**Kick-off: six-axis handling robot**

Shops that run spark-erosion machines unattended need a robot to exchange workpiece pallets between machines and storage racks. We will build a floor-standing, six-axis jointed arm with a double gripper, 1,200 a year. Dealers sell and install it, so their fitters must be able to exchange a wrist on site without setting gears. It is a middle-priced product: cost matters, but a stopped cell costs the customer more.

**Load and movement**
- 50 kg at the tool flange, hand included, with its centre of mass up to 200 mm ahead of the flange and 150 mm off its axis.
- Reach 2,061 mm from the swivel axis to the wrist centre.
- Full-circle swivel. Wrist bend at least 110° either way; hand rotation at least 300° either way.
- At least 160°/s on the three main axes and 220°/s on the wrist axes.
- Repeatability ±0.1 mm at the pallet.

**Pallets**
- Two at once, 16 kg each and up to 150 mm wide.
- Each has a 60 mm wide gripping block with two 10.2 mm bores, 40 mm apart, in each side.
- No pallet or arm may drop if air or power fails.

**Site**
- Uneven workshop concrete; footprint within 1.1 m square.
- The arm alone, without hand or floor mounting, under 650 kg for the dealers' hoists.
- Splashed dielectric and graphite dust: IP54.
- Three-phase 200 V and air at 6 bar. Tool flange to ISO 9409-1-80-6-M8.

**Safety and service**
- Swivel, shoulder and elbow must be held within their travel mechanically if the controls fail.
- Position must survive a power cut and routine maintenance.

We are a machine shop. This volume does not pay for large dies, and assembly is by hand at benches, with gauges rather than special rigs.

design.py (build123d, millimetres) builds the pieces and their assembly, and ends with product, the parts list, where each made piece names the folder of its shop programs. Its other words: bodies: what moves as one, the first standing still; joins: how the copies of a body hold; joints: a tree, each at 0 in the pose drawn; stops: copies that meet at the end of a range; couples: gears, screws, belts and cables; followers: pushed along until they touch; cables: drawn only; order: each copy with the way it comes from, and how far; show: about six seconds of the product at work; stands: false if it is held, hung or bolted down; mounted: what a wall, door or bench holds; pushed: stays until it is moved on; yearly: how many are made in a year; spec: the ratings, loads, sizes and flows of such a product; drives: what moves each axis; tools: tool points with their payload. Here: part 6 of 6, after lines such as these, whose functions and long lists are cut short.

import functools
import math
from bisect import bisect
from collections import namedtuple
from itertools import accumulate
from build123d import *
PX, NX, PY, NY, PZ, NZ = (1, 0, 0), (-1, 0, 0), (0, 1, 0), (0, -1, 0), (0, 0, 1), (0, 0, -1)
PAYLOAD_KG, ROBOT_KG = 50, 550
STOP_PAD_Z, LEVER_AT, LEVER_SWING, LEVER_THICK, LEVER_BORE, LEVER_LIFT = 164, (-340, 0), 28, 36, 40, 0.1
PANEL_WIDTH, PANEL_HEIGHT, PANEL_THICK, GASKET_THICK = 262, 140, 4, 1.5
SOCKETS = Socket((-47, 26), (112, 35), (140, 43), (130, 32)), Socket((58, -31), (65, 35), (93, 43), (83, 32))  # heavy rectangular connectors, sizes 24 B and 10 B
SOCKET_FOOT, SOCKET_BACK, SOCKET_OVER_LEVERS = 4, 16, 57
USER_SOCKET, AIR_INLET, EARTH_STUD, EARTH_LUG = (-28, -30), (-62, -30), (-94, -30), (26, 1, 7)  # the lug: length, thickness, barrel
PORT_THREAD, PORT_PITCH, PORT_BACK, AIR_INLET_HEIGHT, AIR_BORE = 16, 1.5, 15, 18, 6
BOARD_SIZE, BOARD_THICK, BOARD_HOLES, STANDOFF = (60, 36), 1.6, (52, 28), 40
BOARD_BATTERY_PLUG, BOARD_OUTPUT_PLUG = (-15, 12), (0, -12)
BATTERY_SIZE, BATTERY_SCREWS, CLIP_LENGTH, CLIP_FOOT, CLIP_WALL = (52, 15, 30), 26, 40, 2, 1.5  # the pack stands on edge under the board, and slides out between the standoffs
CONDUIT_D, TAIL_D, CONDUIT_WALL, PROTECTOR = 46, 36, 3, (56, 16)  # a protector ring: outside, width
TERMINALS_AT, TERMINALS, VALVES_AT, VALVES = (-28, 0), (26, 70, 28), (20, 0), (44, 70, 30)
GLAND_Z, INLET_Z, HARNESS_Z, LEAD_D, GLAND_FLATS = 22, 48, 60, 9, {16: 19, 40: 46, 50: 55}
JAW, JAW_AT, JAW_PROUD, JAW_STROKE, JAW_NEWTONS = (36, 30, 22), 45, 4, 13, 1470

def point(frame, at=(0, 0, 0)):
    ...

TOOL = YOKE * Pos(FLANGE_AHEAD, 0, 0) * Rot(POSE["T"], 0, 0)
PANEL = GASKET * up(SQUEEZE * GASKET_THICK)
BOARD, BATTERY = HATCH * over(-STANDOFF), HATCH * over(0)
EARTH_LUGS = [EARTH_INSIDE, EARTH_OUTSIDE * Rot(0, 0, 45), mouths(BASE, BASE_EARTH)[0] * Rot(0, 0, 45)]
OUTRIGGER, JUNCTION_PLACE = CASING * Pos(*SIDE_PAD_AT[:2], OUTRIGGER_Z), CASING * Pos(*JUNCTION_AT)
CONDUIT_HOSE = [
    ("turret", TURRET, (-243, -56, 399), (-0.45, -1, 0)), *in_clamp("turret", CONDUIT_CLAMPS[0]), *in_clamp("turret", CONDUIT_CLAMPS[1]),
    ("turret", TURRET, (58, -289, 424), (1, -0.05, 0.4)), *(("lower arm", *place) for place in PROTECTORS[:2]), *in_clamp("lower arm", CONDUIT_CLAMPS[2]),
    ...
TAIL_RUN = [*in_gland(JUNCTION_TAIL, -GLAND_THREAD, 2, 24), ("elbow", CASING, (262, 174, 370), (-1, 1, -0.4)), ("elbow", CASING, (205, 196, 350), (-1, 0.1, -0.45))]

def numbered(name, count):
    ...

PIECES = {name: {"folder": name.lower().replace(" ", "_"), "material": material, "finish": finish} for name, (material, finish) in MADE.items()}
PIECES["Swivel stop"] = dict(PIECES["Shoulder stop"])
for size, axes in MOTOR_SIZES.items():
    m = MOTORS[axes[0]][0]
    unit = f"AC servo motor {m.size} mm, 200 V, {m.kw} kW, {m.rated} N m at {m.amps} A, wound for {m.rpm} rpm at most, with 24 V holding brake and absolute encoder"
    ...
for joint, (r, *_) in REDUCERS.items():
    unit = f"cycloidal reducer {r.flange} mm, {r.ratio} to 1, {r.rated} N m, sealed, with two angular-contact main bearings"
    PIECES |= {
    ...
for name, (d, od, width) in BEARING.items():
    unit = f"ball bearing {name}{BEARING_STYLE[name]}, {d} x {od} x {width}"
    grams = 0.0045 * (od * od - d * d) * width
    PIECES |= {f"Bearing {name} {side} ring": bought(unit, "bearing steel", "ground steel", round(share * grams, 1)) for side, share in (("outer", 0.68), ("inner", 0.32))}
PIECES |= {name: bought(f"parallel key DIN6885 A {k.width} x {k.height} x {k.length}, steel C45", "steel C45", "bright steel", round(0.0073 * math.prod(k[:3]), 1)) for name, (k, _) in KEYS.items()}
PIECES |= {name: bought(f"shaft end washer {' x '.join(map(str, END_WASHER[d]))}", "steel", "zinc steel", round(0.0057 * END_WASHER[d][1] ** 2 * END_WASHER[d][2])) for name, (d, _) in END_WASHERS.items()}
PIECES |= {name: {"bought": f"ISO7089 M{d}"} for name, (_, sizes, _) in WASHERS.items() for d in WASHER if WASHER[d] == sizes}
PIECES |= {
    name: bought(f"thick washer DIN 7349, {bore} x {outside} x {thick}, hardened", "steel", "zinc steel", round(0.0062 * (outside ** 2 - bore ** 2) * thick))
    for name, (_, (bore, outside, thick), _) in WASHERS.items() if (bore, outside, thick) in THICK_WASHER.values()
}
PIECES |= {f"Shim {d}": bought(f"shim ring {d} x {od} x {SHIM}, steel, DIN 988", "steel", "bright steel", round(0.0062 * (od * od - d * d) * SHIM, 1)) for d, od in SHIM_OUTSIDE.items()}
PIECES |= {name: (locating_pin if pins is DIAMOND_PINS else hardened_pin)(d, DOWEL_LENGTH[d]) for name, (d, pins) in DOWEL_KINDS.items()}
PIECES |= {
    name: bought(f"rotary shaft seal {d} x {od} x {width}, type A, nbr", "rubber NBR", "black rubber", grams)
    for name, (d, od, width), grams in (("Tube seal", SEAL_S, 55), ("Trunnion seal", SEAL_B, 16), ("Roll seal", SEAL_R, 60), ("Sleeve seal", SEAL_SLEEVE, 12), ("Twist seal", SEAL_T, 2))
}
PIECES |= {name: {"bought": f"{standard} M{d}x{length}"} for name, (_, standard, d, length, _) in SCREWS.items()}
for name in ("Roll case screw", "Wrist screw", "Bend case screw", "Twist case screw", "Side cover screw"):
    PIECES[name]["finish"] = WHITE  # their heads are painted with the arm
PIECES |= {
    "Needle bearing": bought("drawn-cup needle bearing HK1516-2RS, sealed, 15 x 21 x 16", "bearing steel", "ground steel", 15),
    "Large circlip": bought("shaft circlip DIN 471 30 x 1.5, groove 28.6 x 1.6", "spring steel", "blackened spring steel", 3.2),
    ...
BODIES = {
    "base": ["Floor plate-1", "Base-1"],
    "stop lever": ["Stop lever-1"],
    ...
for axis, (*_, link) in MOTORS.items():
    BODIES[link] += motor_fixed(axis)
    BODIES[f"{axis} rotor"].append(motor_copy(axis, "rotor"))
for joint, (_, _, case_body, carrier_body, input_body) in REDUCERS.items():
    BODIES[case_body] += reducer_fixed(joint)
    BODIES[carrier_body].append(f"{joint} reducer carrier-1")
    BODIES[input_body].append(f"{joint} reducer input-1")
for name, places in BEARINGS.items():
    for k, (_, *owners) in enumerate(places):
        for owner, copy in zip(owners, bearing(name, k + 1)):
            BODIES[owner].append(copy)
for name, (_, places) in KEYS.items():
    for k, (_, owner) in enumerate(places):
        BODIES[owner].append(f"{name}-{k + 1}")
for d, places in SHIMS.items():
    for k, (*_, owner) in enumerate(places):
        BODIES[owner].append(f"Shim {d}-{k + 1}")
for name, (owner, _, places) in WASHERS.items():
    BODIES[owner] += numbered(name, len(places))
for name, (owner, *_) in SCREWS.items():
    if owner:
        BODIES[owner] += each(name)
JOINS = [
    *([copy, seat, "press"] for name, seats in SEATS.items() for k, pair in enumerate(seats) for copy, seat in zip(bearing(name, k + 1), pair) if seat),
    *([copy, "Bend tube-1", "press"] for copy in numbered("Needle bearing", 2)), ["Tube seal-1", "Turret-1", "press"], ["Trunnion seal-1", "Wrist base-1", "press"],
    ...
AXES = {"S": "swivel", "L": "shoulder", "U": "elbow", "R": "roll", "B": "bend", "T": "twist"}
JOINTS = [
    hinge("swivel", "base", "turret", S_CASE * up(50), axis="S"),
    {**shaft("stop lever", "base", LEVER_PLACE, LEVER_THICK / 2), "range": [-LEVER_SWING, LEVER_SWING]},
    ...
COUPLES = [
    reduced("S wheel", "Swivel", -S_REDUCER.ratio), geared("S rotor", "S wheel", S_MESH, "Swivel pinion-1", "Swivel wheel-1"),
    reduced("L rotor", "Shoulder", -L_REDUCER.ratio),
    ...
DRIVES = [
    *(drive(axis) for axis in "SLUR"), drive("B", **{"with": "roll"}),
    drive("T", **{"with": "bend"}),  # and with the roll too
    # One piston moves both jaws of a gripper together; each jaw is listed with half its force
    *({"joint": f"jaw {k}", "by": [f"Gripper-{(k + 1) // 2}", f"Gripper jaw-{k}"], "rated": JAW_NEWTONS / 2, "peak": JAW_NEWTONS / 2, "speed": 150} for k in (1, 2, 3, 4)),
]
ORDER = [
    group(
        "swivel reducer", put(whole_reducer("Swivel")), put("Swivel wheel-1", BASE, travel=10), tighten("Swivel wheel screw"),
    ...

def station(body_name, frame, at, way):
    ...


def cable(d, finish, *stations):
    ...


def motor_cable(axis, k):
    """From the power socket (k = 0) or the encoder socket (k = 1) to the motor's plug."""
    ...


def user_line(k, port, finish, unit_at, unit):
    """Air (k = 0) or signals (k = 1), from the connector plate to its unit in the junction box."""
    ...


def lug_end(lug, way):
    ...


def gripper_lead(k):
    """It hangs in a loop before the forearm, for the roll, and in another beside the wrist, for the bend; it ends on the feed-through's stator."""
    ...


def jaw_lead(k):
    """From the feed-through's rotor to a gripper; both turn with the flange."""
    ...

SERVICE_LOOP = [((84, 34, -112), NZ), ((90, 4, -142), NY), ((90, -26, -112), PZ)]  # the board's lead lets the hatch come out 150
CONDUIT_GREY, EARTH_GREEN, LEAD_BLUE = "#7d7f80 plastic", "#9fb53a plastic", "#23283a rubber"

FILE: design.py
CABLES = [
    *(motor_cable(axis, k) for axis in AXES for k in (0, 1)),
    *(
        cable(
            1.6, finish, station("base", BATTERY, (-BATTERY_SIZE[0] / 2, side, CLIP_FOOT + BATTERY_SIZE[2] - 3), NX), station("base", BOARD, (-BOARD_SIZE[0] / 2 - 2.5, 2 + side, 0), PZ),
            station("base", BOARD, (-BOARD_SIZE[0] / 2 + 6, 7 + side, 18), (1, 0.5, 0)),
            station("base", BOARD, Vector(*BOARD_BATTERY_PLUG, BOARD_THICK + 7) + (side, 0, 0), NZ),
        )
        for side, finish in ((-1.25, "red rubber"), (1.25, "black rubber"))
    ),
    cable(
        5, "grey rubber", station("base", BOARD, (*BOARD_OUTPUT_PLUG, BOARD_THICK + 7), PZ), *(station("base", PANEL, at, way) for at, way in SERVICE_LOOP),
        station("base", PANEL, (SOCKETS[1].at[0] + 27, SOCKETS[1].at[1] + 10, PANEL_THICK - SOCKET_BACK), PZ),
    ),
    cable(
        6, EARTH_GREEN, lug_end(EARTH_LUGS[0], PY), station("base", PANEL, (-105, 7, -59), (0.2, -0.3, -0.8)), station("base", PANEL, (-84, 30, -89), (0.3, 0.8, 0.2)),
        station("base", PANEL, (SOCKETS[0].at[0] - SOCKETS[0].cut[0] / 2 + 5, SOCKETS[0].at[1] + 13, PANEL_THICK - SOCKET_BACK), PZ),
    ),
    cable(6, EARTH_GREEN, lug_end(EARTH_LUGS[1], PY), station("base", PANEL, (-122, 56, 20), PY), lug_end(EARTH_LUGS[2], NY)),
    user_line(0, AIR_INLET, "blue plastic", VALVES_AT, VALVES),
    user_line(1, USER_SOCKET, "grey rubber", TERMINALS_AT, TERMINALS),
    *(cable(d, CONDUIT_GREY, *(station(*stop) for stop in run)) for d, run in ((CONDUIT_D, CONDUIT_HOSE), (TAIL_D, TAIL_RUN[1:]))),
    cable(4, "grey rubber", *(station("elbow", JUNCTION_PLACE, (x + s * sizes[0] / 2, 20, GLAND_Z - 3), PX) for (x, _), sizes, s in ((TERMINALS_AT, TERMINALS, 1), (VALVES_AT, VALVES, -1)))),
    *(lead(k) for lead in (gripper_lead, jaw_lead) for k in (0, 1)),
]

PLATE_KG, TOOL_KG = 222, 18  # floor plate with its bolts; gripper, brackets and box: estimates
product = {
    "name": "Six-axis handling robot, 50 kg, 2061 mm",
    "yearly": 1200,
    "pieces": PIECES,
    "bodies": BODIES,
    "joins": JOINS,
    "joints": JOINTS,
    "stops": [
        *({"joint": f"jaw {k}", "at": end, "between": [f"Gripper jaw-{k}", f"Gripper-{(k + 1) // 2}"]} for k in (1, 2, 3, 4) for end in (0, JAW_STROKE)),
        *({"joint": "stop lever", "at": s * LEVER_SWING, "between": ["Stop lever-1", f"Stop sleeve-{k}"]} for s, k in ((-1, 3), (1, 4))),
    ],
    "followers": [{"joint": "stop lever", "between": ["Stop lever-1", "Turret-1"], "pushed": True}],
    "couples": COUPLES,
    "drives": DRIVES,
    "tools": [{"on": "Tool flange-1", "at": point(TOOL), "payload_kg": PAYLOAD_KG}],
    "cables": CABLES,
    "order": ORDER,
    "show": [
        {"move": {"jaw 1": JAW_STROKE, "jaw 2": JAW_STROKE}, "seconds": 0.4},
        {"move": {"shoulder": -40, "elbow": -25, "bend": 43}, "seconds": 1.2},
        {"move": {"swivel": 110, "roll": -90, "twist": 90}, "seconds": 1.4},
        {"move": {"shoulder": 8, "elbow": -20, "bend": 100, "twist": 180}, "seconds": 1.1},
        {"move": {"jaw 1": 0, "jaw 2": 0, "jaw 3": JAW_STROKE, "jaw 4": JAW_STROKE}, "seconds": 0.4},
        {"move": {"swivel": 0, "shoulder": 0, "elbow": 0, "roll": 0, "bend": 0, "twist": 0, "jaw 3": 0, "jaw 4": 0}, "seconds": 1.8},
    ],
    "stands": False,
    "mounted": ["Floor plate-1", *numbered("Floor anchor", 8)],
    "spec": {
        "grams": 1000 * (ROBOT_KG + PLATE_KG + TOOL_KG), "volts": 200, "watts": 4000, "ip": 54, "mates": [["Tool flange-1", "PCD 80"]],
        "loads": [{"on": "Tool flange-1", "newtons": round(9.81 * PAYLOAD_KG), "way": list(NZ)}],
        "flows": [{"of": "air", "bar": 6, "in": point(PANEL, (*AIR_INLET, PANEL_THICK + AIR_INLET_HEIGHT - 2)), "out": point(PANEL, (*AIR_INLET, PANEL_THICK - PORT_BACK + 2)), "bore": AIR_BORE - 1}],
    },
}
